**Hand-over note: strip-fed die for two-bolt flanges**

The customer stamps oval pipe flanges and now drills them in a second operation. They want a progressive stamping die that turns strip into one finished flange a stroke. We expect to sell 20 such tools a year on one common set, each cut for its own part.

**The flange:** mild steel, 1.5 mm, shear strength 280 MPa. It is 96 x 52 mm with R26 sides and R13 ends, a 30 mm bore and two 9 mm holes at 70 mm centres. Burr 0.15 mm at most, flat within 0.3 mm, holes within 0.2 mm of their place in the outline. At most 75 g of strip per flange.

**The press:** mechanical, 1,000 kN, 60 mm stroke, 60 to 100 strokes a minute, with a light curtain and a roll feeder.
- It takes closed tools 320 to 400 mm high.
- Room on the bolster is 550 mm along the strip and 560 mm front to back, lifting eyes included.
- The bolster has no opening. Two shaker trays, each 80 mm wide and 35 mm high, slide in from the front. Flanges and scrap must not mix.
- Ram adapter: four M16 screws in a cross, 80 mm apart along the strip and 92 mm front to back. The alternative shank flange has four M12 at 30 x 64 mm.
- Feeder entry table: two M8 screws 256 mm apart, 12 mm in from the entry edge.
- Their lifting eyes are M20. The die cart carries 350 kg.

**Use:** oiled strip, two shifts, grease once a shift. The setter threads each coil by hand, and no punch may make half a cut. The halves are parted for sharpening and must not go back together the wrong way round. The tool must take five sharpenings of 0.2 mm on punches and die before it needs new parts.

**Price aim:** 25,000 euros a tool.

## Design

**What one stroke has to cut**

The outline is 231 mm long, the bore 94 mm and the two holes 57 mm: 382 mm in all. Cutting force is 382 x 1.5 x 280 = 161 kN. I add 30% for dull edges, 5% for each of the five or so blanks or slugs standing in each die opening (43 kN), and 24 kN of springs. That makes 276 kN. The press gives 1,000 kN, so all punches are ground flat and cut together.

Clearance is 8% of the sheet, 0.12 mm a side. Every play in the guiding has to stay well below that.

**Strip and layout**

The flange lies across a 102 mm strip at 55 mm pitch, with 3 mm bridges. That uses 102 x 55 x 1.5 mm, or 66 g. Bridges of 7 mm would take 76 g and miss the limit.

| Choice | Taken | Alternative | Why it loses |
|---|---|---|---|
| Flange on strip | across, 55 mm pitch | along, 99 mm pitch | adds 88 mm between stations; shoes of at least 438 mm, 580 mm over the eyes, against 550 |
| Stations | pierce, pilot, blank | pierce, blank | pilots would need the place of the blanking punch's screws; only 8 mm left between the drop openings for a dividing rail |
| Height | 49 mm shoes on 39 mm parallels | solid blocks of the same height | about 65 kg more, 360 kg against 350 |
| Strip hold-down | sprung pad | fixed bridge | leaves the strip loose while it is cut; flatness suffers |
| Main guides | ball cages | plain bushings | running play of 0.02 mm a side would take a sixth of the clearance |
| Cutting edges | one-piece D2 die plate | carbide inserts | price aim |

Without parallels the closed tool would be 281 mm high, under the press's 320. Below, the parallels also form two channels, 91 mm wide and 39 mm high, for the trays. Slugs fall into the left one and flanges into the right. If a misfeed makes a pilot punch a slug, that slug slides down a 45-degree chute in the middle parallel to the left channel.

**Shoes over open channels**

The worst load on the lower shoe is at the blanking station: 97 kN x 1.57 plus 24 kN of springs, 176 kN over a 91 mm span. I count only the 305 mm under the working plates, less the 102 mm opening. Stress is (176,000 x 91 / 4) / (203 x 49² / 6) = 49 MPa. Tripled for the notch at the opening's ends that is 148 MPa, under the 215 MPa at which S235 this thick yields; its swing of ±74 MPa is under a fatigue limit of about 160 MPa.

**Keeping punches and die in line**

Four 38 mm posts stand in front of and behind the working plates, clear of the strip. The 4 mm balls run in a 45.98 mm bore, squeezed by 0.02 mm. A cage moves half as far as its post, 30 mm in a 60 mm stroke. At the top 18 mm of cage is still in the bushing, with 32 balls carrying. One post is 4 mm off the pattern, so the halves fit one way only.

Four 16 mm inner pins then line up holder, stripper and die. They enter the die 8 mm of stroke before the pilots touch the strip. The pad steadies the punches' points with 0.03 mm a side.

**Holding and stripping the strip**

The pad leads the punches by 1.55 mm. Ten die springs of 172 N/mm, preloaded 10 mm, give 10 x 172 x 11.55 = 19.9 kN as the punches leave the strip, 12% of the cutting force. I want at least 10%; eight springs would give 9.9%. At the bottom they are squeezed 14.05 mm, against 15.2 mm (a fifth of their length) for long life.

At a strip's first and last hits only part of the pad has strip under it. Four balance blocks then keep the stripper level. They stop the pad 1.45 mm off the die, so a full strip of 1.5 mm lifts them clear by 0.05 mm. Sheet may come 0.08 mm thin, though, and then isn't clamped: the blocks must be ground to suit the customer's thinnest strip.

**Feeding and starting a coil**

Sprung lifters hold the strip 4 mm off the die, with 1 mm left under the guides' lips. Pilots of 8.9 mm catch the 9 mm holes from up to 2.5 mm off. Their full diameter leads the pad by 1.45 mm, so the strip is in place before it is clamped.

A hand-pushed stop sets a new strip's end 27.5 mm past station one. After one feed the end lies 1.5 mm short of the blanking edge, and after two 1.5 mm beyond it. So no punch makes half a cut at the start. At a coil's tail the press has to stop in time. That can't rest on the setter, so a strip-end switch comes with each tool. It stands at least 300 mm of strip ahead of the feeder's rolls, because the feed in which the end leaves them falls short. When it trips, 300 / 55 leaves five full feeds, or 3 s at 100 strokes a minute. A press guarded by a light curtain has to stop within one stroke. Before release the customer has to name the stop input that the switch is wired to.

**Lifting the tool**

One eye would tip the closed tool, so four M20 eyes stand in the sides of the upper shoe, above the centre of gravity. On sling legs of 1 m, two eyes may have to carry it all: 296 / 2 / 0.96 = 154 kg each, against the 600 kg that DIN 580 allows across the shank. Shims under the collars set the rings upright, in line with the pull.

The eyes hold only the upper half. Two straps of 40 x 10 mm, front and back, join the lower half's 112 kg to it. In the press they lie along the lower shoe, each on two M12 screws. For lifting, one screw comes out, the strap swings up on the other, and the first goes into the upper shoe. The holes' 1.5 mm of play takes up the 1 mm by which five sharpenings of the die bring the halves together. When the halves are parted, the eyes lift the upper one, then move to the lower shoe's own M20 holes.

**Materials and processes at 20 a year**

No mould or casting pattern pays at this number. All made pieces but the springs are cut from plate and bar, and jig-grinding is kept for holes that locate something.

| Pieces | Material | Process and what it asks |
|---|---|---|
| Shoes, top plate, parallels | mild steel S235 | saw or flame-cut, mill, grind; guide seats jig-ground in one holding; parallels ground as a set |
| Straps | mild steel S235 | saw from flat bar, drill, paint red |
| Die plate | D2, 60 HRC | mill, harden, grind, wire-cut; no threads, 8 mm land, relief below |
| Blanking punch | D2 | drill, harden, wire-cut; one section throughout |
| Round punches, pilots | M2 | turn, harden, grind; headed |
| Stripper pad | D2 | mill, harden, grind; oval window wire-cut, round ones jig-ground |
| Holder, stripper plate, stops, balance blocks, start stop, cage washers | C45 | mill or turn; the threads for the hard pad's screws sit in the soft stripper plate |
| Backing plates, strip guides, lifters, ejectors | O1 | mill or turn, harden, grind |
| Posts, guide bushings, inner pins | 100Cr6 | turn, harden, grind |
| Inner bushings | CuSn12 | turn, ream, grind outside |
| Light springs | spring steel | coil, closed ends |

Bought: ball cages, die springs, shoulder screws, slug pins, dowels, cap screws, plugs, the lifting eyes and the strip-end switch.

**Order of assembly**

1. Press the guide bushings into the lower shoe; add stops and parallels.
2. Load bushings and lifters into the die plate; dowel and screw it down on its backing plate. Add start stop, strip guides, lifter springs and plugs.
3. Press the posts into the upper shoe. Load the punch holder and screw it on from the working face.
4. Hang the stripper on its shoulder screws. Let the pad centre the blanking punch, then tighten the punch's screws through the shoe. Fit cages.
5. Add upper parallels, top plate and eyes; lower the upper half into the bushings. Screw the straps along the lower shoe.

Shoulder, pad, balance and washer screws get removable threadlocker. For sharpening, the top plate stays on: a key reaches the shoulder screws through eight 16 mm holes. Two more stand over the blanking punch's screws; without them the top plate would have to come off to centre that punch afresh in place.

**Check against the brief**

| Target | Verdict |
|---|---|
| One flange a stroke, 60 to 100 a minute | to be tested |
| Burr, flatness, hole position | to be tested on first parts |
| Strip, 75 g | met, 66 g |
| No half cuts | met at a coil's start, 1.5 mm to spare; not met at its tail until the strip-end switch is wired in, nor on a misfeed |
| Trays 80 x 35 mm, no mixing | met for size and mixing, channels 91 x 39 mm; but the right tray can slide 11 mm, until its wall stands under the flanges, so a 10 mm spacer must be added on its outer side; a misfeed's slugs stay beside the left tray |
| Press force 1,000 kN | met, 276 kN |
| Closed height 320 to 400 mm | met, 359 mm |
| Room 550 x 560 mm | met, 492 x 544 mm over the eyes and straps |
| Mass 350 kg | met, about 296 kg summed over the pieces |
| Five sharpenings of 0.2 mm | met; springs reach 15.05 of 15.2 mm, the stops are ground and the lifters shimmed to match |
| Halves fit one way | met, 4 mm offset |
| Ram, feeder and eye threads | met |
| Grease once a shift | to be tested; the inner bushings have grease grooves |
| 25,000 euros | not costed, which has to be done before release; served by mild steel shoes, a D2 die, catalogue ball cages and die springs, and the common set |

**Weak spots; I accept only the one-piece die plate**

- There is no misfeed sensor. Beyond 2.5 mm the pilots punch the strip. The chute for their slugs ends 7 mm above the bolster, behind the tray's wall, so they must be swept out by hand. A pilot that clips a hole's edge makes half a cut, so before release a sensor must be added to check each feed and stop the press first; whether it can in time has to be tested.
- Nothing supports the blank from below, so its flatness rests on the trial. Over 0.3 mm, a flattening step must be added after the tool, as a sprung counter-pad would block the flanges' way down to the tray.
- The cutting force acts 12 mm toward the exit from the tool's centre, a moment of 1.9 kNm. That the guides can take it isn't shown: work it out, or move the top plate's ram threads 12 mm toward the exit.
- A chipped edge costs the whole die plate.
- One eye must never lift the closed tool, nor four with the straps down: the lower half could drop off the posts. Straps left up in the press would be torn off as the ram first rises. They are red, and the setter must swing them down before that. Both hazards stay open until a switch blocks the press while a strap is up, and a plate at the eyes shows four legs and raised straps.

The model still lacks the misfeed sensor, the straps' switch, the lifting plate, the tray's spacer and the eyes' shims. The strip-end switch stands outside it, ahead of the feeder.

design.py (build123d, millimetres) builds the pieces and their assembly, and ends with product, the parts list, where each made piece names the folder of its shop programs. Its other words: bodies: what moves as one, the first standing still; joins: how the copies of a body hold; joints: a tree, each at 0 in the pose drawn; stops: copies that meet at the end of a range; couples: gears, screws, belts and cables; followers: pushed along until they touch; springs: their two ends; order: each copy with the way it comes from, and how far; show: about six seconds of the product at work; part_of: the larger machine; yearly: how many are made in a year; spec: the ratings, loads, sizes and flows of such a product; tolerances: datums, sizes and fits that matter, by piece. Part 1 of 2:

FILE: design.py
"""Three-station progressive die on a four-post ball-cage die set. It pierces, pilots and blanks an oval flange."""
import math

from build123d import *


def four(x, y):
    return [(-x, -y), (x, -y), (x, y), (-x, y)]


def two(x, y):
    return [(x, -y), (x, y)]


# ISO metric threads: pitch and tap drill. ISO 4762 cap screws: head, key, clearance hole, counterbore
PITCH = {8: 1.25, 10: 1.5, 12: 1.75, 16: 2, 20: 2.5}
CORE = {8: 6.8, 10: 8.5, 12: 10.2, 16: 14, 20: 17.5}
HEAD = {8: 13, 10: 16, 12: 18}
KEY = {8: 6, 10: 8, 12: 10, 16: 8}
CLEAR = {8: 9, 10: 11, 12: 13.5}
CBORE = {8: 15, 10: 18, 12: 20}
THREAD = {8: 18, 10: 25, 12: 28, 16: 38, 20: 35}  # depth of full thread
RUNOUT = 2  # pitches of drilled hole under a blind thread
CBORE_DEPTH = 14
EDGE, ROOT_R = 1, 1  # chamfer on plates and turned ends; radius in the corners of hardened plates
BREAK = 0.5  # chamfer on the parallels' upright corners and the handling holes' mouths
NECK_R, NECK_DEPTH, NECK_SETBACK = 1, 0.3, 1.2  # run-out for the wheel under a ground shoulder
PRESS, LIGHT_PRESS, SNUG, SLIDE = 0.04, 0.02, 0.01, 0.06  # on the diameter of the shaft

# The stamped flange and its strip, which runs along +x
SHEET, SHEAR_STRENGTH = 1.5, 280  # mild steel; MPa
CLEARANCE = 0.08 * SHEET  # a side
FLANGE_R, FLANGE_END_R, FLANGE_BORE, FLANGE_HOLE, FLANGE_HOLE_Y = 26, 13, 30, 9, 35
FLANK = math.asin((FLANGE_R - FLANGE_END_R) / FLANGE_HOLE_Y)
PERIMETER = 4 * (FLANGE_HOLE_Y * math.cos(FLANK) + FLANGE_R * FLANK + FLANGE_END_R * (math.pi / 2 - FLANK))
FEED, STRIP_W, STRIP_PLAY = 55, 102, 0.25
BORE_PLACE = [(-FEED, 0)]  # station 1, over the left channel
PIERCE_PLACES = two(-FEED, FLANGE_HOLE_Y)
PILOT_PLACES = two(0, FLANGE_HOLE_Y)  # station 2, over the middle parallel
BLANK_X = FEED  # station 3, over the right channel
START_X = -FEED / 2  # a new strip's end at the first hit, so that no punch makes half a cut

# Die set
SHOE_W, SHOE_L, SHOE_T, TOP_T = 350, 500, 49, 27
PARALLEL_H, LOWER_PARALLEL_W, LOWER_PARALLEL_X = 39, 46, 137
UPPER_PARALLEL_W, UPPER_PARALLEL_L = 50, 455
SIDE_SCREW_X, SIDE_SCREW_YS, MIDDLE_SCREWS = 146, (-200, -70, 70, 200), two(0, 132)
PARALLEL_SCREWS = [(x, y) for x in (-SIDE_SCREW_X, SIDE_SCREW_X) for y in SIDE_SCREW_YS] + MIDDLE_SCREWS
LOWER_SIDE_HOLES = [(SIDE_SCREW_X - LOWER_PARALLEL_X, y) for y in SIDE_SCREW_YS]
UPPER_SIDE_HOLES = [(0, y) for y in SIDE_SCREW_YS]
TOP_CBORE_DEPTH, TOP_CBORE_MOUTH, KEY_HOLE, KEY_MOUTH = 16, 21.5, 16, 18
CHUTE_W, CHUTE_X, CHUTE_SLOPE = 18, 9, 45  # in the lower middle parallel, from under the pilots into the left channel
# M16 for a ram adapter, M12 for a shank flange, M8 for the feeder's entry table
MOUNTING_HOLES = [(two(0, 46) + [(-40, 0), (40, 0)], 16, 18), (four(15, 32), 12, 13)]
FEEDER_HOLES = two(-163, 128)
EYE_SHANK_L, EYE_COLLAR_D, EYE_COLLAR_H, EYE_OUTER, EYE_INNER, EYE_H = 30, 40, 14, 72, 40, 71  # DIN 580 M20
HANDLING_HOLES = two(SHOE_W / 2, 135) + two(-SHOE_W / 2, 165)  # M20, in both shoes; the eyes move to the lower one to lift it alone
HANDLING_MOUTH = 20 + 2 * BREAK
STOP_PLACES, STOP_D, LOWER_STOP_H, STOP_GAP = two(0, 205), 42, 70, 4
STROKE = 60  # of the press

# Ball guides, die-post series 38/40
POST_X, POST_Y, POST_D, POST_L, POST_CHAMFER = 104, 207, 38, 230, 1.5
POST_OFFSET = 4  # of one far post, so that the halves go together one way only
POSTS = four(POST_X, POST_Y)[:3] + [(POST_OFFSET - POST_X, POST_Y)]
POST_ZONE = 0.02  # true position of the jig-ground seats in both shoes, as the balls have no play to take up an offset
BALL_D, BALL_COLUMNS, BALL_ROWS, BALL_PITCH, BALL_SLANT = 4, 16, 12, 7, 1.5
CAGE_L, CAGE_PLAY, CAGE_PROUD, DIMPLE_D, DIMPLE_DEPTH = 90, 0.5, 44, 5, 0.6
BALL_SQUEEZE = 0.02  # on the diameter, so that the balls roll without play
BUSH_BORE, BUSH_D, BUSH_H, BUSH_SEAT, BUSH_SEAT_L = POST_D + 2 * BALL_D - BALL_SQUEEZE, 58, 60, 54, 45
WASHER_D, WASHER_T = 44, 6

# Working plates
PLATE_L, BACKING_T, DIE_T, DIE_GAP = 305, 14, 29, 21
PLATE_W, STRIPPER_T, STRIPPER_GAP, HOLDER_T = 250, 34, 19, 29
STACK_SCREWS = four(40, 132) + four(105, 88)  # M10
STACK_DOWELS, DOWEL_D, DOWEL_L, DOWEL_IN_SHOE = two(0, 100), 12, 60, 24  # ISO 8734
SMALL_DOWEL_D, SMALL_DOWEL_L = 8, 40  # ISO 8734
DOWEL_OVER, DRIVE_FIT, PUSH_FIT = 0.01, -0.02, 0.02  # an m6 dowel, the hole that keeps it, and the hole that comes off it
GUIDE_FIT = 0.06  # the die plate's wire-cut holes for the strip guides' dowels
JIG_ZONE, WIRE_ZONE = 0.015, 0.05  # true position of jig-ground and of wire-cut holes
LAND, RELIEF, BACKING_DROP, SHOE_DROP = 8, 1.5, 2, 3  # die land; how much wider a side the way down is in each plate
PINS, PIN_D, PIN_L, PIN_LEAD, PIN_BUSH_D, VENT = four(95, 130), 16, 120, 4, 24, 8.5  # inner guides
PIN_PLAY, PIN_BUSH_BORE = 0.02, PIN_D + 0.03  # the bore closes to size when it is pressed in
GROOVE_ZS, GROOVE_W, GROOVE_D = [DIE_T * k / 4 for k in (1, 2, 3)], 2.5, 17.5  # for grease

# Punches, with heads as ISO 8020
PUNCH_L, POINT_L, BLEND_L, HEAD_STEP, HEAD_H = 100, 28, 4, 3, 5
SHANK_D, BORE_SHANK_D = 13, 32
PILOT_D, PILOT_L, NOSE_L, NOSE_D = FLANGE_HOLE - 0.1, 106.5, 3.5, 4
HOLDER_SEATS = [(PIERCE_PLACES + PILOT_PLACES, SHANK_D), (BORE_PLACE, BORE_SHANK_D), (PINS, PIN_D)]
PAD_PLAY, LOOSE = 0.03, 1  # a side round the punches in the pad; on the diameter of clearance holes
SEAT_PLAY, PUNCH_BAND = 0.03, 0.015  # a side round the blanking punch in the holder; plus or minus on its flanks
PUNCH_SCREW_Y, EJECTOR_Y = 36, 22
PUNCH_SCREWS, EJECTORS = two(BLANK_X, PUNCH_SCREW_Y), two(BLANK_X, EJECTOR_Y) + BORE_PLACE
EJECTOR_D, EJECTOR_GUIDE, EJECTOR_PROUD, EJECTOR_POCKET, EJECTOR_HOLE = 6, 20, 1.5, 10, 6.2
SLUG_PIN_D, SLUG_PIN_L, SLUG_HEAD_D, SLUG_HEAD_H = 3, 40, 6, 3  # ISO 6751, the ejectors of the piercing punches
SLUG_PIN_GUIDE, SLUG_PIN_HOLE, SMALL_POCKET = SLUG_PIN_L - SLUG_HEAD_H - EJECTOR_PROUD, 3.2, 6.5
PUNCH_VENT, PUNCH_VENT_Z = 2, 60

# Stripper: a die spring round each shoulder screw, under the key holes of the top plate, and two more in pockets
BOLTS = four(52, 92) + four(92, 40)
DIE_SPRINGS = BOLTS + two(0, 68)
BOLT_D, BOLT_L, BOLT_THREAD_L, BOLT_HEAD_D, BOLT_HEAD_H, BOLT_NECK = 16, 90, 18, 24, 10, (9.6, 4)  # ISO 7379
SPRING_HOLE, SPRING_OD, SPRING_ID, SPRING_FREE, SPRING_RATE = 32, 30.7, 16.8, 76, 172  # ISO 10243, heavy; squeezed by under a fifth, for long life
SPRING_SEAT = 4
BOLT_TAP_DEPTH = SPRING_SEAT + BOLT_THREAD_L + 4
BALANCE_PLACES, BALANCE_D, PINCH = four(78, 102), 25, 0.05  # a strip under the pad lifts the blocks off the die by PINCH
PAD_GAP = SHEET - PINCH
PAD_T, STRIPPER_TRAVEL = DIE_GAP - PAD_GAP, STOP_GAP + PINCH
PAD_NARROW, PAD_WIDE, PAD_STEP_X, PAD_FILLET = 94, 124, 30, 10
PAD_SCREWS, PAD_DOWELS, DOWEL_IN_PAD = four(112, 20), [(-98, 0), (98, 0)], 18

# Strip guides, start stop and lifters
GUIDE_L, GUIDE_W, GUIDE_H, LIP_W, LIP_GAP, GUIDE_LEAD, GUIDE_CBORE_DEPTH = 140, 26, 15, 3, 6.5, 12, 9
GUIDE_X, GUIDE_Y = (GUIDE_L - PLATE_W) / 2, STRIP_W / 2 + STRIP_PLAY + GUIDE_W / 2
RAMP_X, RAMP_SLOPE = 46, 15  # under the lip, toward the entry
FINGER_W, FINGER_H, FINGER_TIP, FINGER_TAIL, FINGER_TRAVEL = 15, 16, 12.5, 100, 4  # tip and tail from the dowel that keeps it
FINGER_X, FINGER_STEP = START_X + FINGER_W / 2, GUIDE_W / 2 + FINGER_TRAVEL + ROOT_R
TONGUE_T, SLOT_W, SLOT_R, WINDOW_R = LIP_GAP - 0.3, FINGER_W + 0.2, 0.5, 3.5
FINGER_SPRING_Z, FINGER_POCKET_L = 11, 13
GUIDE_SCREW_XS, GUIDE_DOWEL_XS = (-55, 55), (GUIDE_X - FINGER_X, FINGER_X - GUIDE_X)
GUIDE_SCREWS = [p for x in GUIDE_SCREW_XS for p in two(GUIDE_X + x, GUIDE_Y)]
GUIDE_DOWELS = [p for x in GUIDE_DOWEL_XS for p in two(GUIDE_X + x, GUIDE_Y)]
LIFTER_X, ENTRY_LIFTER_Y = 100, 36
EXIT_LIFTER_Y = (FLANGE_HOLE_Y + FLANGE_END_R + STRIP_W / 2) / 2  # under the unbroken edges of the blanked strip
LIFTERS = two(-LIFTER_X, ENTRY_LIFTER_Y) + two(LIFTER_X, EXIT_LIFTER_Y)
LIFTER_D, LIFTER_L, LIFT, LIFTER_POCKET, LIFTER_SPRING_HOLE = 20, 25, 4, 25, 15
LIFTER_TIP, LIFTER_CONE = 6, LIFT + 0.5  # the cone starts under the die's face, so a strip's end rides up it
PLUG_L, PLUG_SUNK = 16, 2  # two plugs under each spring, jammed against each other
LIFTER_POCKET_DEPTH = DIE_T - LIFTER_L + HEAD_H + LIFT

# Heights of the undersides, with the upper half standing on the stripper's balance blocks
Z_LOWER_SHOE = PARALLEL_H
Z_DIE_BACKING = Z_LOWER_SHOE + SHOE_T
Z_DIE = Z_DIE_BACKING + BACKING_T
Z_GUIDE = Z_DIE + DIE_T
Z_PAD = Z_GUIDE + PAD_GAP
Z_STRIPPER = Z_GUIDE + DIE_GAP
Z_DIE_SPRING = Z_STRIPPER + STRIPPER_T - SPRING_SEAT
Z_HOLDER = Z_STRIPPER + STRIPPER_T + STRIPPER_GAP
Z_PUNCH_BACKING = Z_HOLDER + HOLDER_T
Z_UPPER_SHOE = Z_PUNCH_BACKING + BACKING_T
Z_UPPER_PARALLEL = Z_UPPER_SHOE + SHOE_T
Z_TOP = Z_UPPER_PARALLEL + PARALLEL_H
Z_POST = Z_UPPER_PARALLEL - POST_L
Z_CAGE_SPRING = Z_DIE_BACKING + BUSH_H + CAGE_PROUD
Z_PUNCH = Z_PUNCH_BACKING - PUNCH_L
Z_EJECTOR_SPRING = Z_PUNCH + EJECTOR_GUIDE + HEAD_H
Z_SLUG_SPRING = Z_PUNCH + SLUG_PIN_GUIDE + SLUG_HEAD_H
Z_LIFTER = Z_PAD - LIFTER_L
Z_LIFTER_SPRING = Z_LOWER_SHOE + PLUG_SUNK + 2 * PLUG_L
UPPER_STOP_H = Z_UPPER_SHOE - Z_DIE_BACKING - LOWER_STOP_H - STOP_GAP
BOLT_CBORE_DEPTH, SPRING_FITTED = Z_UPPER_PARALLEL - Z_DIE_SPRING - BOLT_L, Z_UPPER_SHOE - Z_DIE_SPRING

# Straps, which join the halves for lifting and lie along the lower shoe in the press
STRAP_PITCH, STRAP_W, STRAP_T = Z_UPPER_SHOE - Z_LOWER_SHOE, 40, 10
STRAP_XS = (-56, STRAP_PITCH - 56)  # the screw a strap swings on, and the one that moves to the upper shoe for lifting

# Light springs
CAGE_SPRING = dict(wire=2.6, outer=44, active_coils=10, free_length=100, fitted_length=Z_UPPER_SHOE - Z_CAGE_SPRING)
LIFTER_SPRING = dict(wire=1.4, outer=12, active_coils=9, free_length=44, fitted_length=round(Z_LIFTER - Z_LIFTER_SPRING, 2))
EJECTOR_SPRING = dict(wire=1.1, outer=9, active_coils=26, free_length=90, fitted_length=Z_PUNCH_BACKING - Z_EJECTOR_SPRING)
SLUG_SPRING = dict(wire=0.8, outer=6, active_coils=32, free_length=72, fitted_length=Z_PUNCH_BACKING - Z_SLUG_SPRING)
FINGER_SPRING = dict(wire=0.6, outer=6, active_coils=9, free_length=22, fitted_length=FINGER_STEP + FINGER_POCKET_L - GUIDE_W / 2)
FINGER_SPRING_ENDS = [(FINGER_X, GUIDE_Y + y, Z_GUIDE + FINGER_SPRING_Z) for y in (GUIDE_W / 2, FINGER_STEP + FINGER_POCKET_L)]

UP = (Align.CENTER, Align.CENTER, Align.MIN)
DOWN = (Align.CENTER, Align.CENTER, Align.MAX)


# ---- Features ----
def slab(width, length, thickness, corner=EDGE):
    """A plate on z = 0 with its upright corners broken."""
    body = Box(width, length, thickness, align=UP)
    chamfer(body.edges().filter_by(Axis.Z), corner)


def on_face(places, z):
    """Places on the underside (z = 0), or on the top face at z."""
    return Locations(*[Location((x, y, z), (0 if z else 180, 0, 0)) for x, y in places])


def holes(places, d, z=0, depth=None):
    with on_face(places, z):
        Hole(d / 2, depth)


def tapped(places, m, z=0, blind=False, depth=None):
    holes(places, CORE[m], z, THREAD[m] + RUNOUT * PITCH[m] if blind else None)
    holes(places, m, z, depth or THREAD[m])


def recesses(places, d, z, depth):
    """Holes with a radius at the floor, for pieces that are quenched."""
    with BuildPart(mode=Mode.PRIVATE) as room:
        Cylinder(d / 2, depth, align=DOWN)
        fillet(room.faces().sort_by(Axis.Z)[0].edges(), ROOT_R)
    with on_face(places, z):
        add(room.part, mode=Mode.SUBTRACT)


def counterbored(places, m, z=0, depth=CBORE_DEPTH, hardened=False):
    holes(places, CLEAR[m])
    (recesses if hardened else holes)(places, CBORE[m], z, depth)


def handling_holes():
    with Locations(*[Location((x, y, SHOE_T / 2), (0, math.copysign(90, x), 0)) for x, y in HANDLING_HOLES]):
        CounterSinkHole(20 / 2, HANDLING_MOUTH / 2, THREAD[20], 90)
        Hole(CORE[20] / 2, THREAD[20] + RUNOUT * PITCH[20])


def on_ends(xs, z, out=0):
    """Places on the shoes' front face, and the same turned half round on the back."""
    return [Rot(0, 0, a) * Location((x, -SHOE_L / 2 - out, z), (90, 0, 0)) for a in (0, 180) for x in xs]


def strap_holes(xs):
    with Locations(*on_ends(xs, SHOE_T / 2)):
        Hole(12 / 2, THREAD[12])
        Hole(CORE[12] / 2, THREAD[12] + RUNOUT * PITCH[12])


def flange_corners(offset, x=BLANK_X):
    """The flange's outline, grown by offset, as a rhombus of (x, y, corner radius)."""
    r, end = FLANGE_R + offset, FLANGE_END_R + offset
    a, b = r / math.cos(FLANK), r / math.sin(FLANK)
    return [(x + a, 0, r), (x, b, end), (x - a, 0, r), (x, -b, end)]


def prism(corners, height, mode=Mode.SUBTRACT):
    """Extrudes an outline of (x, y, corner radius) up from z = 0."""
    with BuildSketch() as outline:
        Polygon(*[c[:2] for c in corners], align=None)
        for x, y, r in corners:
            if r:
                fillet(outline.vertices().sort_by_distance((x, y, 0))[0], r)
    extrude(outline.sketch, amount=height, mode=mode)


def turned(profile, bore=0):
    """Revolves a profile of (diameter, z), listed from the bottom up, about z."""
    with BuildSketch(Plane.XZ) as section:
        Polygon((bore / 2, profile[0][1]), *[(d / 2, z) for d, z in profile], (bore / 2, profile[-1][1]), align=None)
    revolve(section.sketch, axis=Axis.Z)


def neck_of(profile):
    """Diameter and height of the neck under a profile's shoulder."""
    d, z = next(a for a, b in zip(profile, profile[1:]) if a[1] == b[1])
    return d - 2 * NECK_DEPTH, z - NECK_SETBACK


def shouldered(profile, bore=0):
    turned(profile, bore)
    d, z = neck_of(profile)
    with Locations((0, 0, z)):
        Torus(d / 2 + NECK_R, NECK_R, mode=Mode.SUBTRACT)


def rod(d, length, edge=EDGE):
    return [(d - 2 * edge, 0), (d, edge), (d, length - edge), (d - 2 * edge, length)]


def headed(tip, shank, length, fit=0):
    """A profile that goes on from tip to a shank and a head."""
    return tip + [(shank + fit, length - HEAD_H), (shank + HEAD_STEP, length - HEAD_H), (shank + HEAD_STEP, length)]


def punch(point, shank):
    """Punches and pilots hang by their heads, and push out of the holder by hand for sharpening."""
    return headed([(point, 0), (point, POINT_L), (shank - SNUG, POINT_L + BLEND_L)], shank, PUNCH_L, -SNUG)


def ejector_bore(hole, guide, pocket):
    """Room for a sprung pin in a round punch, with a vent to the side."""
    holes([(0, 0)], hole)
    holes([(0, 0)], pocket, PUNCH_L, PUNCH_L - guide)
    with Locations(Location((0, 0, PUNCH_VENT_Z), (0, 90, 0))):
        Cylinder(PUNCH_VENT / 2, BORE_SHANK_D, align=UP, mode=Mode.SUBTRACT)


# ---- Profiles and outlines ----
POST = [(POST_D - 2 * POST_CHAMFER, 0), (POST_D, POST_CHAMFER), (POST_D, POST_L - SHOE_T - EDGE), (POST_D + PRESS, POST_L - SHOE_T),
        (POST_D + PRESS, POST_L - POST_CHAMFER), (POST_D - 2 * POST_CHAMFER, POST_L)]
BUSH = [(BUSH_SEAT - EDGE, 0), (BUSH_SEAT + PRESS, 2 * EDGE), (BUSH_SEAT + PRESS, BUSH_SEAT_L), (BUSH_D, BUSH_SEAT_L),
        (BUSH_D, BUSH_SEAT_L + BUSH_H - EDGE), (BUSH_D - 2 * EDGE, BUSH_SEAT_L + BUSH_H)]
WASHER = rod(WASHER_D, WASHER_T, EDGE / 2)
LOWER_STOP, UPPER_STOP = rod(STOP_D, LOWER_STOP_H), rod(STOP_D, UPPER_STOP_H)
PIN_BUSH, BALANCE_BLOCK = rod(PIN_BUSH_D + PRESS, DIE_T, EDGE / 2), rod(BALANCE_D, DIE_GAP)
PIN = headed([(PIN_D - 2 * EDGE, 0), (PIN_D - PIN_PLAY, PIN_LEAD), (PIN_D - PIN_PLAY, PIN_L - HOLDER_T - EDGE),
              (PIN_D + LIGHT_PRESS, PIN_L - HOLDER_T)], PIN_D, PIN_L, LIGHT_PRESS)
PIERCING_PUNCH, BORE_PUNCH = punch(FLANGE_HOLE, SHANK_D), punch(FLANGE_BORE, BORE_SHANK_D)
PILOT = headed([(NOSE_D, 0), (PILOT_D, NOSE_L), (PILOT_D, PILOT_L - PUNCH_L + POINT_L),
                (SHANK_D - SNUG, PILOT_L - PUNCH_L + POINT_L + BLEND_L)], SHANK_D, PILOT_L, -SNUG)
LIFTER = headed([(LIFTER_TIP, 0), (LIFTER_D - SLIDE, LIFTER_CONE)], LIFTER_D, LIFTER_L, -SLIDE)
EJECTOR = headed([(EJECTOR_D - EDGE, 0), (EJECTOR_D, EDGE / 2)], EJECTOR_D, EJECTOR_PROUD + EJECTOR_GUIDE + HEAD_H)
PAD = [(-PLATE_W / 2, -PAD_NARROW / 2, EDGE), (PAD_STEP_X, -PAD_NARROW / 2, PAD_FILLET), (PAD_STEP_X, -PAD_WIDE / 2, EDGE),
       (PLATE_W / 2, -PAD_WIDE / 2, EDGE)]
PAD += [(x, -y, r) for x, y, r in reversed(PAD)]
GUIDE = [(GUIDE_L / 2, -GUIDE_W / 2, 0), (GUIDE_L / 2, GUIDE_W / 2 - LIP_W, 0), (GUIDE_L / 2 - GUIDE_LEAD, GUIDE_W / 2 + LIP_W, 0)]
GUIDE += [(-x, y, r) for x, y, r in reversed(GUIDE)]
FINGER = [(x * FINGER_W / 2, FINGER_TAIL if y > 0 else -FINGER_TIP, 0) for x, y in four(1, 1)]
WINDOW = [(x, y + FINGER_TRAVEL / 2, WINDOW_R) for x, y in four((SMALL_DOWEL_D + LOOSE) / 2, (SMALL_DOWEL_D + FINGER_TRAVEL) / 2)]


# ---- Lower half ----
def make_lower_side_parallel():
    with BuildPart() as parallel:
        slab(LOWER_PARALLEL_W, SHOE_L, PARALLEL_H, BREAK)
        counterbored(LOWER_SIDE_HOLES, 12)
    return parallel.part


def make_lower_middle_parallel():
    with BuildPart() as parallel:
        slab(LOWER_PARALLEL_W, SHOE_L, PARALLEL_H, BREAK)
        counterbored(MIDDLE_SCREWS, 12)
        with Locations(*[Location((CHUTE_X, y, PARALLEL_H), (0, -CHUTE_SLOPE, 0)) for _, y in PILOT_PLACES]):
            Box(3 * LOWER_PARALLEL_W, CHUTE_W, PARALLEL_H, align=UP, mode=Mode.SUBTRACT)
    return parallel.part


def drop_holes(height, wider):
    holes(BORE_PLACE, FLANGE_BORE + 2 * wider)
    holes(PIERCE_PLACES + PILOT_PLACES, FLANGE_HOLE + 2 * wider)
    prism(flange_corners(wider), height)
    holes(PINS, VENT)


def make_lower_shoe():
    with BuildPart() as shoe:
        slab(SHOE_W, SHOE_L, SHOE_T)
        holes(POSTS, BUSH_SEAT)
        drop_holes(SHOE_T, SHOE_DROP)
        holes(STACK_DOWELS, DOWEL_D + DRIVE_FIT)
        tapped(GUIDE_SCREWS, 8, SHOE_T)
        tapped(STACK_SCREWS, 10, SHOE_T)
        tapped(FEEDER_HOLES, 8, SHOE_T, blind=True)
        tapped(PARALLEL_SCREWS, 12)
        tapped(LIFTERS, 16)
        strap_holes(STRAP_XS)
        counterbored(STOP_PLACES, 12)
        handling_holes()
    return shoe.part


def make_die_backing_plate():
    with BuildPart() as plate:
        slab(PLATE_W, PLATE_L, BACKING_T)
        drop_holes(BACKING_T, BACKING_DROP)
        holes(STACK_SCREWS, CLEAR[10])
        holes(STACK_DOWELS, DOWEL_D + LOOSE)
        holes(GUIDE_SCREWS, CLEAR[8])
        holes(LIFTERS, LIFTER_SPRING_HOLE)
    return plate.part


def make_die_plate():
    with BuildPart() as die:
        slab(PLATE_W, PLATE_L, DIE_T)
        prism(flange_corners(RELIEF), DIE_T - LAND)
        fillet(die.faces().filter_by(Plane.XY).sort_by(Axis.Z)[1].edges(), ROOT_R)
        recesses(BORE_PLACE, FLANGE_BORE + 2 * RELIEF, 0, DIE_T - LAND)
        recesses(PIERCE_PLACES + PILOT_PLACES, FLANGE_HOLE + 2 * RELIEF, 0, DIE_T - LAND)
        prism(flange_corners(0), DIE_T)  # the die gives a blank its size, the punch a hole
        holes(BORE_PLACE, FLANGE_BORE + 2 * CLEARANCE)
        holes(PIERCE_PLACES + PILOT_PLACES, FLANGE_HOLE + 2 * CLEARANCE)
        holes(PINS, PIN_BUSH_D)
        holes(LIFTERS, LIFTER_D)
        recesses(LIFTERS, LIFTER_POCKET, 0, LIFTER_POCKET_DEPTH)
        holes(STACK_DOWELS, DOWEL_D + PUSH_FIT)
        holes(GUIDE_DOWELS, SMALL_DOWEL_D + GUIDE_FIT)
        counterbored(STACK_SCREWS, 10, DIE_T, hardened=True)
        holes(GUIDE_SCREWS, CLEAR[8])
    return die.part


def make_strip_guide(entry=-1):
    """The lip on the +y side keeps the strip from rising with the pilots; entry is the end along x at which the strip comes in."""
    with BuildPart() as guide:
        prism(GUIDE, GUIDE_H, Mode.ADD)
        with BuildSketch(Plane.YZ):
            with Locations((GUIDE_W / 2 + LIP_W, 0)):
                RectangleRounded(2 * LIP_W, 2 * LIP_GAP, ROOT_R)
        extrude(amount=GUIDE_L / 2, both=True, mode=Mode.SUBTRACT)
        with BuildSketch(Location((entry * RAMP_X, 0, LIP_GAP), (0, -entry * RAMP_SLOPE, 0)) * Plane.YZ.location):
            with Locations((GUIDE_W / 2 + LIP_W, -LIP_GAP)):
                RectangleRounded(2 * LIP_W, 2 * LIP_GAP, ROOT_R)
        extrude(amount=GUIDE_L / 2, both=True, mode=Mode.SUBTRACT)
        counterbored([(x, 0) for x in GUIDE_SCREW_XS], 8, GUIDE_H, GUIDE_CBORE_DEPTH, hardened=True)
        holes([(x, 0) for x in GUIDE_DOWEL_XS], SMALL_DOWEL_D)  # a light fit, as both are hard
    return guide.part


def make_rear_strip_guide():
    with BuildPart() as guide:
        add(make_strip_guide(1))
        with BuildSketch(Plane.XZ):  # slot for the start stop
            with Locations((GUIDE_DOWEL_XS[0], 0)):
                RectangleRounded(SLOT_W, 2 * LIP_GAP, SLOT_R)
        extrude(amount=GUIDE_W, both=True, mode=Mode.SUBTRACT)
    return guide.part


def make_start_stop():
    """Pushed in by a finger, its tongue stops a new strip's end for the first hit; let go, it springs back before the press is tripped."""
    with BuildPart() as finger:
        prism(FINGER, FINGER_H, Mode.ADD)
        with Locations((0, FINGER_STEP, TONGUE_T)):
            Box(FINGER_W, FINGER_TAIL, FINGER_H, align=(Align.CENTER, Align.MAX, Align.MIN), mode=Mode.SUBTRACT)
        fillet(finger.edges().sort_by_distance((0, FINGER_STEP, TONGUE_T))[0], ROOT_R)
        prism(WINDOW, TONGUE_T)
        with Locations(Location((0, FINGER_STEP, FINGER_SPRING_Z), (90, 0, 0))):
            Hole(SMALL_POCKET / 2, FINGER_POCKET_L)
    return finger.part


def make_lifter():
    with BuildPart() as lifter:
        shouldered(LIFTER)
    return lifter.part


def make_guide_bushing():
    with BuildPart() as bushing:
        shouldered(BUSH, BUSH_BORE)
        chamfer(bushing.edges().group_by(Axis.Z)[-1].sort_by(SortBy.RADIUS)[0], EDGE)  # leads the balls in
    return bushing.part


def make_lower_stop():
    with BuildPart() as stop:
        turned(LOWER_STOP)
        tapped([(0, 0)], 12, blind=True)
    return stop.part


def make_strap():
    with BuildPart() as strap:
        slab(STRAP_PITCH + STRAP_W, STRAP_W, STRAP_T, STRAP_W / 4)
        holes([(-STRAP_PITCH / 2, 0), (STRAP_PITCH / 2, 0)], CLEAR[12])
    return strap.part


# ---- Upper half ----
def make_upper_stop():
    with BuildPart() as stop:
        turned(UPPER_STOP)
        tapped([(0, 0)], 12, blind=True)
    return stop.part


def make_top_plate():
    with BuildPart() as plate:
        slab(SHOE_W, SHOE_L, TOP_T)
        counterbored(PARALLEL_SCREWS, 12, TOP_T, TOP_CBORE_DEPTH)
        with on_face(PARALLEL_SCREWS, TOP_T):
            CounterSinkHole(CBORE[12] / 2, TOP_CBORE_MOUTH / 2, TOP_CBORE_DEPTH, 90)
        with on_face(BOLTS + PUNCH_SCREWS, TOP_T):
            CounterSinkHole(KEY_HOLE / 2, KEY_MOUTH / 2, counter_sink_angle=90)
        for places, m, mouth in MOUNTING_HOLES:
            with on_face(places, TOP_T):
                CounterSinkHole(m / 2, mouth / 2, counter_sink_angle=90)
    return plate.part


def make_upper_side_parallel():
    with BuildPart() as parallel:
        slab(UPPER_PARALLEL_W, UPPER_PARALLEL_L, PARALLEL_H, BREAK)
        holes(UPPER_SIDE_HOLES, CLEAR[12])
    return parallel.part


def make_upper_middle_parallel():
    with BuildPart() as parallel:
        slab(UPPER_PARALLEL_W, UPPER_PARALLEL_L, PARALLEL_H, BREAK)
        holes(MIDDLE_SCREWS, CLEAR[12])
    return parallel.part


def make_upper_shoe():
    with BuildPart() as shoe:
        slab(SHOE_W, SHOE_L, SHOE_T)
        holes(POSTS, POST_D)
        holes(STACK_DOWELS, DOWEL_D + DRIVE_FIT)
        tapped(PARALLEL_SCREWS, 12, SHOE_T)
        tapped(STACK_SCREWS, 10)
        counterbored(STOP_PLACES, 12, SHOE_T)
        holes(BOLTS, BOLT_D + LOOSE)
        holes(BOLTS, BOLT_HEAD_D + LOOSE, SHOE_T, BOLT_CBORE_DEPTH)
        holes(PUNCH_SCREWS, CBORE[8])  # room for their heads
        strap_holes(STRAP_XS[:1])
        handling_holes()
    return shoe.part


def make_punch_backing_plate():
    with BuildPart() as plate:
        slab(PLATE_W, PLATE_L, BACKING_T)
        holes(DIE_SPRINGS, SPRING_HOLE + LOOSE)
        holes(STACK_SCREWS, CLEAR[10])
        holes(STACK_DOWELS, DOWEL_D + LOOSE)
        holes(PUNCH_SCREWS, CLEAR[8])
    return plate.part


def make_punch_holder():
    """Screwed on from the working face, so that it comes off with the top plate in place."""
    with BuildPart() as holder:
        slab(PLATE_W, PLATE_L, HOLDER_T)
        prism(flange_corners(SEAT_PLAY - CLEARANCE), HOLDER_T)
        for places, d in HOLDER_SEATS:
            holes(places, d)
            holes(places, d + HEAD_STEP + LOOSE, HOLDER_T, HEAD_H)
        holes(DIE_SPRINGS, SPRING_HOLE)
        holes(STACK_DOWELS, DOWEL_D + PUSH_FIT)
        counterbored(STACK_SCREWS, 10)
    return holder.part


def make_blanking_punch():
    with BuildPart() as blanking:
        prism(flange_corners(-CLEARANCE, 0), PUNCH_L, Mode.ADD)
        tapped(two(0, PUNCH_SCREW_Y), 8, PUNCH_L, blind=True)
        holes(two(0, EJECTOR_Y), EJECTOR_HOLE)
        holes(two(0, EJECTOR_Y), EJECTOR_POCKET, PUNCH_L, PUNCH_L - EJECTOR_GUIDE)
    return blanking.part


def make_bore_punch():
    with BuildPart() as bore_punch:
        shouldered(BORE_PUNCH)
        ejector_bore(EJECTOR_HOLE, EJECTOR_GUIDE, EJECTOR_POCKET)
    return bore_punch.part


def make_piercing_punch():
    with BuildPart() as piercing_punch:
        shouldered(PIERCING_PUNCH)
        ejector_bore(SLUG_PIN_HOLE, SLUG_PIN_GUIDE, SMALL_POCKET)
    return piercing_punch.part


def make_pilot():
    with BuildPart() as pilot:
        shouldered(PILOT)
    return pilot.part


def make_ejector():
    with BuildPart() as ejector:
        shouldered(EJECTOR)
    return ejector.part


def make_inner_pin():
    with BuildPart() as pin:
        shouldered(PIN)
    return pin.part


def make_guide_post():
    with BuildPart() as post:
        turned(POST)
        tapped([(0, 0)], 8, blind=True)
    return post.part


def make_cage_washer():
    with BuildPart() as washer:
        turned(WASHER, CLEAR[8])
    return washer.part


# ---- Stripper ----
def make_stripper_plate():
    with BuildPart() as plate:
        slab(PLATE_W, PLATE_L, STRIPPER_T)
        prism(flange_corners(LOOSE), STRIPPER_T)
        holes(BORE_PLACE, BORE_SHANK_D + LOOSE)
        holes(PIERCE_PLACES + PILOT_PLACES, SHANK_D + LOOSE)
        holes(PINS, PIN_BUSH_D)
        tapped(BOLTS, 12, STRIPPER_T, depth=BOLT_TAP_DEPTH)
        holes(DIE_SPRINGS, SPRING_HOLE + LOOSE, STRIPPER_T, SPRING_SEAT)
        holes(PAD_DOWELS, SMALL_DOWEL_D + DRIVE_FIT)
        tapped(PAD_SCREWS + BALANCE_PLACES, 8)
    return plate.part


def make_stripper_pad():
    """Reaches down between the strip guides, clamps the strip and steadies the punches' points."""
    with BuildPart() as pad:
        prism(PAD, PAD_T, Mode.ADD)
        prism(flange_corners(PAD_PLAY - CLEARANCE), PAD_T)
        holes(BORE_PLACE, FLANGE_BORE + 2 * PAD_PLAY)
        holes(PIERCE_PLACES, FLANGE_HOLE + 2 * PAD_PLAY)
        holes(PILOT_PLACES, PILOT_D + 2 * PAD_PLAY)
        holes(PAD_DOWELS, SMALL_DOWEL_D + PUSH_FIT)
        counterbored(PAD_SCREWS, 8, hardened=True)
    return pad.part


def make_balance_block():
    """Holds the stripper level where no strip lies under its pad, at a strip's first and last hits."""
    with BuildPart() as block:
        turned(BALANCE_BLOCK)
        counterbored([(0, 0)], 8)
    return block.part


def make_inner_bushing():
    """Each inner pin runs in one in the stripper plate and one in the die plate."""
    with BuildPart() as bushing:
        turned(PIN_BUSH, PIN_BUSH_BORE)
        chamfer(bushing.edges().filter_by(GeomType.CIRCLE).group_by(SortBy.RADIUS)[0], EDGE / 2)
        with Locations(*[(0, 0, z) for z in GROOVE_ZS]):
            Cylinder(GROOVE_D / 2, GROOVE_W, mode=Mode.SUBTRACT)
    return bushing.part


# ---- Springs ----
def coil(spring):
    with BuildPart() as tube:
        Cylinder(spring["outer"] / 2, spring["fitted_length"], align=UP)
        Hole(spring["outer"] / 2 - spring["wire"])
    return tube.part


def make_cage_spring():
    return coil(CAGE_SPRING)


def make_lifter_spring():
    return coil(LIFTER_SPRING)


def make_ejector_spring():
    return coil(EJECTOR_SPRING)


def make_slug_pin_spring():
    return coil(SLUG_SPRING)


def make_start_stop_spring():
    return coil(FINGER_SPRING)


# ---- Bought parts ----
def make_die_spring():
    coils = int(SPRING_FITTED / (0.22 * SPRING_HOLE))
    with BuildPart() as spring:
        Cylinder(SPRING_OD / 2, SPRING_FITTED, align=UP)
        Hole(SPRING_ID / 2)
        with BuildSketch(Plane.XZ):
            with Locations(*[(SPRING_OD / 2, SPRING_FITTED * k / coils) for k in range(1, coils)]):
                Rectangle(0.3 * (SPRING_OD - SPRING_ID), 0.35 * SPRING_FITTED / coils)
        revolve(axis=Axis.Z, mode=Mode.SUBTRACT)
    return spring.part


def make_ball_cage():
    """Staked balls in slanted rows, so that each has its own track."""
    outside = POST_D / 2 + BALL_D - CAGE_PLAY
    first = (CAGE_L - (BALL_ROWS - 0.5) * BALL_PITCH) / 2
    seats = [Rot(0, 0, 360 * column / BALL_COLUMNS + BALL_SLANT * row) * Pos(0, 0, first + (row + column % 2 / 2) * BALL_PITCH)
             for column in range(BALL_COLUMNS) for row in range(BALL_ROWS)]
    with BuildPart() as cage:
        Cylinder(outside, CAGE_L, align=UP)
        Hole(POST_D / 2 + CAGE_PLAY)
        with Locations(*[seat * Location((outside, 0, 0), (0, 90, 0)) for seat in seats]):
            Cylinder(DIMPLE_D / 2, 2 * DIMPLE_DEPTH, mode=Mode.SUBTRACT)
        with Locations(*[seat * Pos((POST_D + BALL_D) / 2, 0, 0) * Rot(0, 0, 90) for seat in seats]):
            Sphere(BALL_D / 2)
    return cage.part


def socket(z, key, depth):
    with BuildSketch(Plane.XY.offset(z)) as hexagon:
        RegularPolygon(key / 2, 6, major_radius=False)
    extrude(hexagon.sketch, amount=-depth, mode=Mode.SUBTRACT)


def make_cap_screw(m, length):
    with BuildPart() as screw:
        turned([(m - 1.2, -length), (m, 0.6 - length), (m, 0), (HEAD[m], 0), (HEAD[m], 0.9 * m), (HEAD[m] - 0.2 * m, m)])
        socket(m, KEY[m], 0.55 * m)
    return screw.part


def make_plug():
    with BuildPart() as plug:
        Cylinder(16 / 2, PLUG_L, align=DOWN)
        socket(0, KEY[16], 6.4)
    return plug.part


def make_shoulder_screw():
    neck, neck_l = BOLT_NECK
    with BuildPart() as screw:
        turned([(12, -BOLT_THREAD_L), (12, -neck_l), (neck, -neck_l), (neck, 0), (BOLT_D, 0), (BOLT_D, BOLT_L),
                (BOLT_HEAD_D, BOLT_L), (BOLT_HEAD_D, BOLT_L + BOLT_HEAD_H)])
        socket(BOLT_L + BOLT_HEAD_H, 8, 6.6)
    return screw.part


def make_dowel(d, length):
    with BuildPart() as dowel:
        turned(rod(d + DOWEL_OVER, length, EDGE / 2))
    return dowel.part


def make_slug_pin():
    shank = SLUG_PIN_L - SLUG_HEAD_H
    with BuildPart() as pin:
        turned([(SLUG_PIN_D, 0), (SLUG_PIN_D, shank), (SLUG_HEAD_D, shank), (SLUG_HEAD_D, SLUG_PIN_L)])
    return pin.part


def make_lifting_eye():
    wire = (EYE_OUTER - EYE_INNER) / 2
    with BuildPart() as eye:
        turned([(20 - 2 * EDGE, -EYE_SHANK_L), (20, EDGE - EYE_SHANK_L), (20, 0), (EYE_COLLAR_D, 0), (EYE_COLLAR_D, EYE_COLLAR_H / 2),
                (wire / 2, EYE_COLLAR_H)])
        with Locations(Location((0, 0, EYE_H - EYE_OUTER / 2), (90, 0, 0))):
            Torus((EYE_OUTER - wire) / 2, wire / 2)
    return eye.part


def at(places, z, part, flip=False):
    return [Location((x, y, z), (180 if flip else 0, 0, 0)) * part for x, y in places]

if __name__ == "__main__":
    lower_side, inner_bushing, plug = make_lower_side_parallel(), make_inner_bushing(), make_plug()
    m8x20, m10x50, m12x50 = make_cap_screw(8, 20), make_cap_screw(10, 50), make_cap_screw(12, 50)
    dowel, small_dowel = make_dowel(DOWEL_D, DOWEL_L), make_dowel(SMALL_DOWEL_D, SMALL_DOWEL_L)
    eye, strap, m12x30 = make_lifting_eye(), make_strap(), make_cap_screw(12, 30)
    assembly = Compound(children=[
        Location((0, 0, Z_LOWER_SHOE)) * make_lower_shoe(),  # Lower shoe-1
        *[Rot(0, 0, a) * Location((LOWER_PARALLEL_X, 0, 0)) * lower_side for a in (0, 180)],  # Lower side parallel
        Location((0, 0, 0)) * make_lower_middle_parallel(),  # Lower middle parallel-1
        *at(PARALLEL_SCREWS, CBORE_DEPTH, m12x50, flip=True),  # Lower parallel screw
        *at(POSTS, Z_DIE_BACKING - BUSH_SEAT_L, make_guide_bushing()),  # Guide bushing
        *at(STOP_PLACES, Z_DIE_BACKING, make_lower_stop()),  # Lower stop
        *at(STOP_PLACES, Z_LOWER_SHOE + CBORE_DEPTH, m12x50, flip=True),  # Lower stop screw
        *[end * strap for end in on_ends([sum(STRAP_XS) / 2], Z_LOWER_SHOE + SHOE_T / 2)],  # Strap
        *[end * m12x30 for end in on_ends(STRAP_XS, Z_LOWER_SHOE + SHOE_T / 2, STRAP_T)],  # Strap screw
        Location((0, 0, Z_DIE_BACKING)) * make_die_backing_plate(),  # Die backing plate-1
        Location((0, 0, Z_DIE)) * make_die_plate(),  # Die plate-1
        *at(STACK_SCREWS, Z_GUIDE - CBORE_DEPTH, m10x50),  # Die screw
        *at(STACK_DOWELS, Z_DIE_BACKING - DOWEL_IN_SHOE, dowel),  # Die dowel
        Location((GUIDE_X, -GUIDE_Y, Z_GUIDE)) * make_strip_guide(),  # Strip guide-1
        Location((GUIDE_X, GUIDE_Y, Z_GUIDE), (0, 0, 180)) * make_rear_strip_guide(),  # Rear strip guide-1
        Location((FINGER_X, GUIDE_Y, Z_GUIDE)) * make_start_stop(),  # Start stop-1
        Location(FINGER_SPRING_ENDS[0], (-90, 0, 0)) * make_start_stop_spring(),  # Start stop spring-1
        *at(GUIDE_SCREWS, Z_GUIDE + GUIDE_H - GUIDE_CBORE_DEPTH, make_cap_screw(8, 65)),  # Guide screw
        *at(GUIDE_DOWELS, Z_GUIDE + GUIDE_H - EDGE - SMALL_DOWEL_L, small_dowel),  # Guide dowel
        *at(LIFTERS, Z_PAD, make_lifter(), flip=True),  # Lifter
        *at(LIFTERS, Z_LIFTER_SPRING, make_lifter_spring()),  # Lifter spring
        *at(LIFTERS, Z_LIFTER_SPRING - PLUG_L, plug, flip=True),  # Spring plug
        *at(LIFTERS, Z_LOWER_SHOE + PLUG_SUNK, plug, flip=True),  # Lock plug
        Location((0, 0, Z_UPPER_SHOE)) * make_upper_shoe(),  # Upper shoe-1
        *[Location((x, y, Z_UPPER_SHOE + SHOE_T / 2), (0, math.copysign(90, x), 0)) * eye for x, y in HANDLING_HOLES],  # Lifting eye
        *at([(-SIDE_SCREW_X, 0), (SIDE_SCREW_X, 0)], Z_UPPER_PARALLEL, make_upper_side_parallel()),  # Upper side parallel
        Location((0, 0, Z_UPPER_PARALLEL)) * make_upper_middle_parallel(),  # Upper middle parallel-1
        Location((0, 0, Z_TOP)) * make_top_plate(),  # Top plate-1
        *at(PARALLEL_SCREWS, Z_TOP + TOP_T - TOP_CBORE_DEPTH, make_cap_screw(12, 70)),  # Top plate screw
        *at(POSTS, Z_POST, make_guide_post()),  # Guide post
        *at(POSTS, Z_CAGE_SPRING - CAGE_L, make_ball_cage()),  # Ball cage
        *at(POSTS, Z_CAGE_SPRING, make_cage_spring()),  # Cage spring
        *at(POSTS, Z_POST - WASHER_T, make_cage_washer()),  # Cage washer
        *at(POSTS, Z_POST - WASHER_T, m8x20, flip=True),  # Washer screw
        *at(STOP_PLACES, Z_UPPER_SHOE, make_upper_stop(), flip=True),  # Upper stop
        *at(STOP_PLACES, Z_UPPER_PARALLEL - CBORE_DEPTH, m12x50),  # Upper stop screw
        Location((0, 0, Z_PUNCH_BACKING)) * make_punch_backing_plate(),  # Punch backing plate-1
        Location((0, 0, Z_HOLDER)) * make_punch_holder(),  # Punch holder-1
        *at(STACK_SCREWS, Z_HOLDER + CBORE_DEPTH, m10x50, flip=True),  # Holder screw
        *at(STACK_DOWELS, Z_UPPER_SHOE + DOWEL_IN_SHOE - DOWEL_L, dowel),  # Holder dowel
        *at(BORE_PLACE, Z_PUNCH, make_bore_punch()),  # Bore punch
        *at(PIERCE_PLACES, Z_PUNCH, make_piercing_punch()),  # Piercing punch
        *at(PILOT_PLACES, Z_PUNCH_BACKING - PILOT_L, make_pilot()),  # Pilot
        Location((BLANK_X, 0, Z_PUNCH)) * make_blanking_punch(),  # Blanking punch-1
        *at(PUNCH_SCREWS, Z_UPPER_SHOE, make_cap_screw(8, 30)),  # Punch screw
        *at(EJECTORS, Z_PUNCH - EJECTOR_PROUD, make_ejector()),  # Ejector
        *at(EJECTORS, Z_EJECTOR_SPRING, make_ejector_spring()),  # Ejector spring
        *at(PIERCE_PLACES, Z_PUNCH - EJECTOR_PROUD, make_slug_pin()),  # Slug pin
        *at(PIERCE_PLACES, Z_SLUG_SPRING, make_slug_pin_spring()),  # Slug pin spring
        *at(PINS, Z_PUNCH_BACKING - PIN_L, make_inner_pin()),  # Inner pin
        Location((0, 0, Z_STRIPPER)) * make_stripper_plate(),  # Stripper plate-1
        *[Location((x, y, z)) * inner_bushing for z in (Z_STRIPPER, Z_DIE) for x, y in PINS],  # Inner bushing
        Location((0, 0, Z_PAD)) * make_stripper_pad(),  # Stripper pad-1
        *at(PAD_SCREWS, Z_PAD + CBORE_DEPTH, m8x20, flip=True),  # Pad screw
        *at(PAD_DOWELS, Z_STRIPPER - DOWEL_IN_PAD, small_dowel),  # Pad dowel
        *at(BALANCE_PLACES, Z_GUIDE, make_balance_block()),  # Balance block
        *at(BALANCE_PLACES, Z_GUIDE + CBORE_DEPTH, m8x20, flip=True),  # Balance screw
        *at(DIE_SPRINGS, Z_DIE_SPRING, make_die_spring()),  # Die spring
        *at(BOLTS, Z_DIE_SPRING, make_shoulder_screw()),  # Shoulder screw
    ])


def copies(name, count):
    return [f"{name}-{k + 1}" for k in range(count)]


def made(name, material, finish):
    return {name: {"folder": name.lower().replace(" ", "_"), "material": material, "finish": finish}}


def put(name, count=1, way=1, travel=120):
    return {"put": copies(name, count), "from": [0, 0, way], "travel": travel}


def slide(name, on, place, z, low, high, **more):
    return {"name": name, "type": "slide", "on": on, "moves": name, "at": [*place, z], "axis": [0, 0, 1], "range": [low, high], **more}


def located(places, z, zone=JIG_ZONE):
    return [{"at": [x, y, z], "position": zone} for x, y in places]


def dowelled(seat, dowels, z, ground=(), wire_cut=(), zone=JIG_ZONE):
    """A plate's datums are the face it sits on and its two dowel holes; these and its other jig-ground holes are held in position."""
    return {"datums": [[0, 0, seat], *[[x, y, z] for x, y in dowels]], "features": [*located(dowels, z), *located(ground, z, zone), *wire_cut]}


def flanks(play, x, z, band=WIRE_ZONE / 2):
    """The four straight sides of the blanking punch, or of a window round it."""
    r = (FLANGE_R + FLANGE_END_R) / 2 - CLEARANCE + play
    middles = four(r * math.cos(FLANK), FLANGE_HOLE_Y / 2 + r * math.sin(FLANK))
    return [{"at": [round(x + u, 3), round(v, 3), z], "place": band} for u, v in middles]


def springs(name, places, lower, z0, upper, z1):
    return [{"copy": f"{name}-{k}", "from": [lower.format(k), [*p, z0]], "to": [upper, [*p, z1]]} for k, p in enumerate(places, 1)]


BLUE, ORANGE, BRIGHT = "#0b93cc paint", "#f08c14 paint", "ground steel"
MILD, C45, D2, O1, M2, BEARING = "mild steel S235", "steel C45", "tool steel D2", "tool steel O1", "high-speed steel M2", "bearing steel 100Cr6"
HARD = {"material": "hardened steel, 60 HRC", "finish": BRIGHT}
CUTS = {"Blanking punch-1": PERIMETER, "Bore punch-1": math.pi * FLANGE_BORE, **dict.fromkeys(copies("Piercing punch", 2), math.pi * FLANGE_HOLE)}
PUNCH_FORCES = {c: round(length * SHEET * SHEAR_STRENGTH) for c, length in CUTS.items()}
CUTTING_FORCE = sum(PUNCH_FORCES.values())
SPRING_FORCE = len(DIE_SPRINGS) * SPRING_RATE * (SPRING_FREE - SPRING_FITTED + STRIPPER_TRAVEL)
DULL, PUSH_THROUGH = 1.3, 0.05 * LAND / SHEET  # of the cutting force: worn edges, and the blanks and slugs that stand in the land
PRESS_FORCE = round((DULL + PUSH_THROUGH) * CUTTING_FORCE + SPRING_FORCE, -3)
PRESS_RATING = 1000000  # N, of a press with room for this die's shut height
OPEN = STROKE - STOP_GAP
RAM = {"Upper shoe": 1, "Upper side parallel": 2, "Upper middle parallel": 1, "Top plate": 1, "Top plate screw": 10, "Guide post": 4,
       "Cage washer": 4, "Washer screw": 4, "Cage spring": 4, "Upper stop": 2, "Upper stop screw": 2, "Punch backing plate": 1, "Punch holder": 1,
       "Holder screw": 8, "Holder dowel": 2, "Bore punch": 1, "Piercing punch": 2, "Pilot": 2, "Blanking punch": 1, "Punch screw": 2,
       "Inner pin": 4, "Ejector spring": 3, "Slug pin spring": 2, "Die spring": 10, "Lifting eye": 4}
STRIPPER = {"Stripper plate": 1, "Inner bushing": 4, "Stripper pad": 1, "Pad screw": 4, "Pad dowel": 2, "Shoulder screw": 8,
            "Balance block": 4, "Balance screw": 4}
PRESSED = [("Guide bushing", 4, "Lower shoe"), ("Die dowel", 2, "Lower shoe"), ("Guide post", 4, "Upper shoe"),
           ("Holder dowel", 2, "Upper shoe"), ("Inner pin", 4, "Punch holder"), ("Inner bushing", 4, "Stripper plate"), ("Pad dowel", 2, "Stripper plate")]
DIE_BUSHINGS = copies("Inner bushing", 8)[4:]

product = {
    "name": "Progressive stamping die",
    "yearly": 20,  # dies of this kind on this set; each is tooled to order for its own part
    "part_of": "mechanical press",
    "pieces": {
        **made("Lower shoe", MILD, BLUE), **made("Lower side parallel", MILD, BLUE), **made("Lower middle parallel", MILD, BLUE),
        **made("Upper shoe", MILD, BLUE), **made("Upper side parallel", MILD, BLUE), **made("Upper middle parallel", MILD, BLUE),
        **made("Top plate", MILD, "#4a4c50 steel"),
        **made("Lower stop", C45, ORANGE), **made("Upper stop", C45, ORANGE),
        **made("Guide post", BEARING, BRIGHT), **made("Guide bushing", BEARING, BRIGHT), **made("Cage washer", C45, BRIGHT),
        **made("Inner pin", BEARING, BRIGHT), **made("Inner bushing", "bronze CuSn12", "bronze"),
        **made("Die backing plate", O1, BRIGHT), **made("Die plate", D2, BRIGHT), **made("Strip guide", O1, BRIGHT), **made("Lifter", O1, BRIGHT),
        **made("Punch backing plate", O1, BRIGHT), **made("Punch holder", C45, BRIGHT), **made("Blanking punch", D2, BRIGHT),
        **made("Bore punch", M2, BRIGHT), **made("Piercing punch", M2, BRIGHT), **made("Pilot", M2, BRIGHT), **made("Ejector", O1, BRIGHT),
        **made("Stripper plate", C45, BRIGHT), **made("Stripper pad", D2, BRIGHT),
        **made("Cage spring", "spring steel", "steel"), **made("Lifter spring", "spring steel", "steel"), **made("Ejector spring", "spring steel", "steel"),
        **made("Balance block", C45, BRIGHT), **made("Rear strip guide", O1, BRIGHT), **made("Start stop", C45, "steel"),
        **made("Start stop spring", "spring steel", "steel"), **made("Slug pin spring", "spring steel", "steel"),
        **made("Strap", MILD, "red paint"),
        "Ball cage": {"bought": "ball cage for die-set guide 38 x 46 x 90, brass, 4 mm steel balls", "material": "brass", "finish": "brass", "grams": 300},
        "Die spring": {"bought": "die spring heavy duty, hole 32, rod 16, 76 long, 172 N/mm", "material": "spring steel", "finish": "red paint", "grams": 151},
        "Shoulder screw": {"bought": "shoulder screw 16 x 90, M12, ISO 7379, 12.9", "material": "alloy steel 12.9", "finish": "blackened steel", "grams": 187,
                           "threads": [{"male": True, "d": 12, "pitch": PITCH[12], "from": [0, 0, -BOLT_NECK[1]], "to": [0, 0, -BOLT_THREAD_L]}]},
        "Lifting eye": {"bought": "eye bolt DIN580 M20, 1200 kg, steel C15E, zinc-plated", "material": "forged steel C15E", "finish": "zinc steel", "grams": 419,
                        "threads": [{"male": True, "d": 20, "pitch": PITCH[20], "from": [0, 0, -EYE_SHANK_L], "to": [0, 0, 0]}]},
        **{name: {"bought": "hardened dowel pin 12 m6 x 60, steel, ISO 8734", "grams": 53, **HARD} for name in ("Die dowel", "Holder dowel")},
        **{name: {"bought": "hardened dowel pin 8 m6 x 40, steel, ISO 8734", "grams": 16, **HARD} for name in ("Guide dowel", "Pad dowel")},
        "Slug pin": {"bought": "ejector pin 3 x 40, cylindrical head, hardened, ISO 6751", "grams": 3, **HARD},
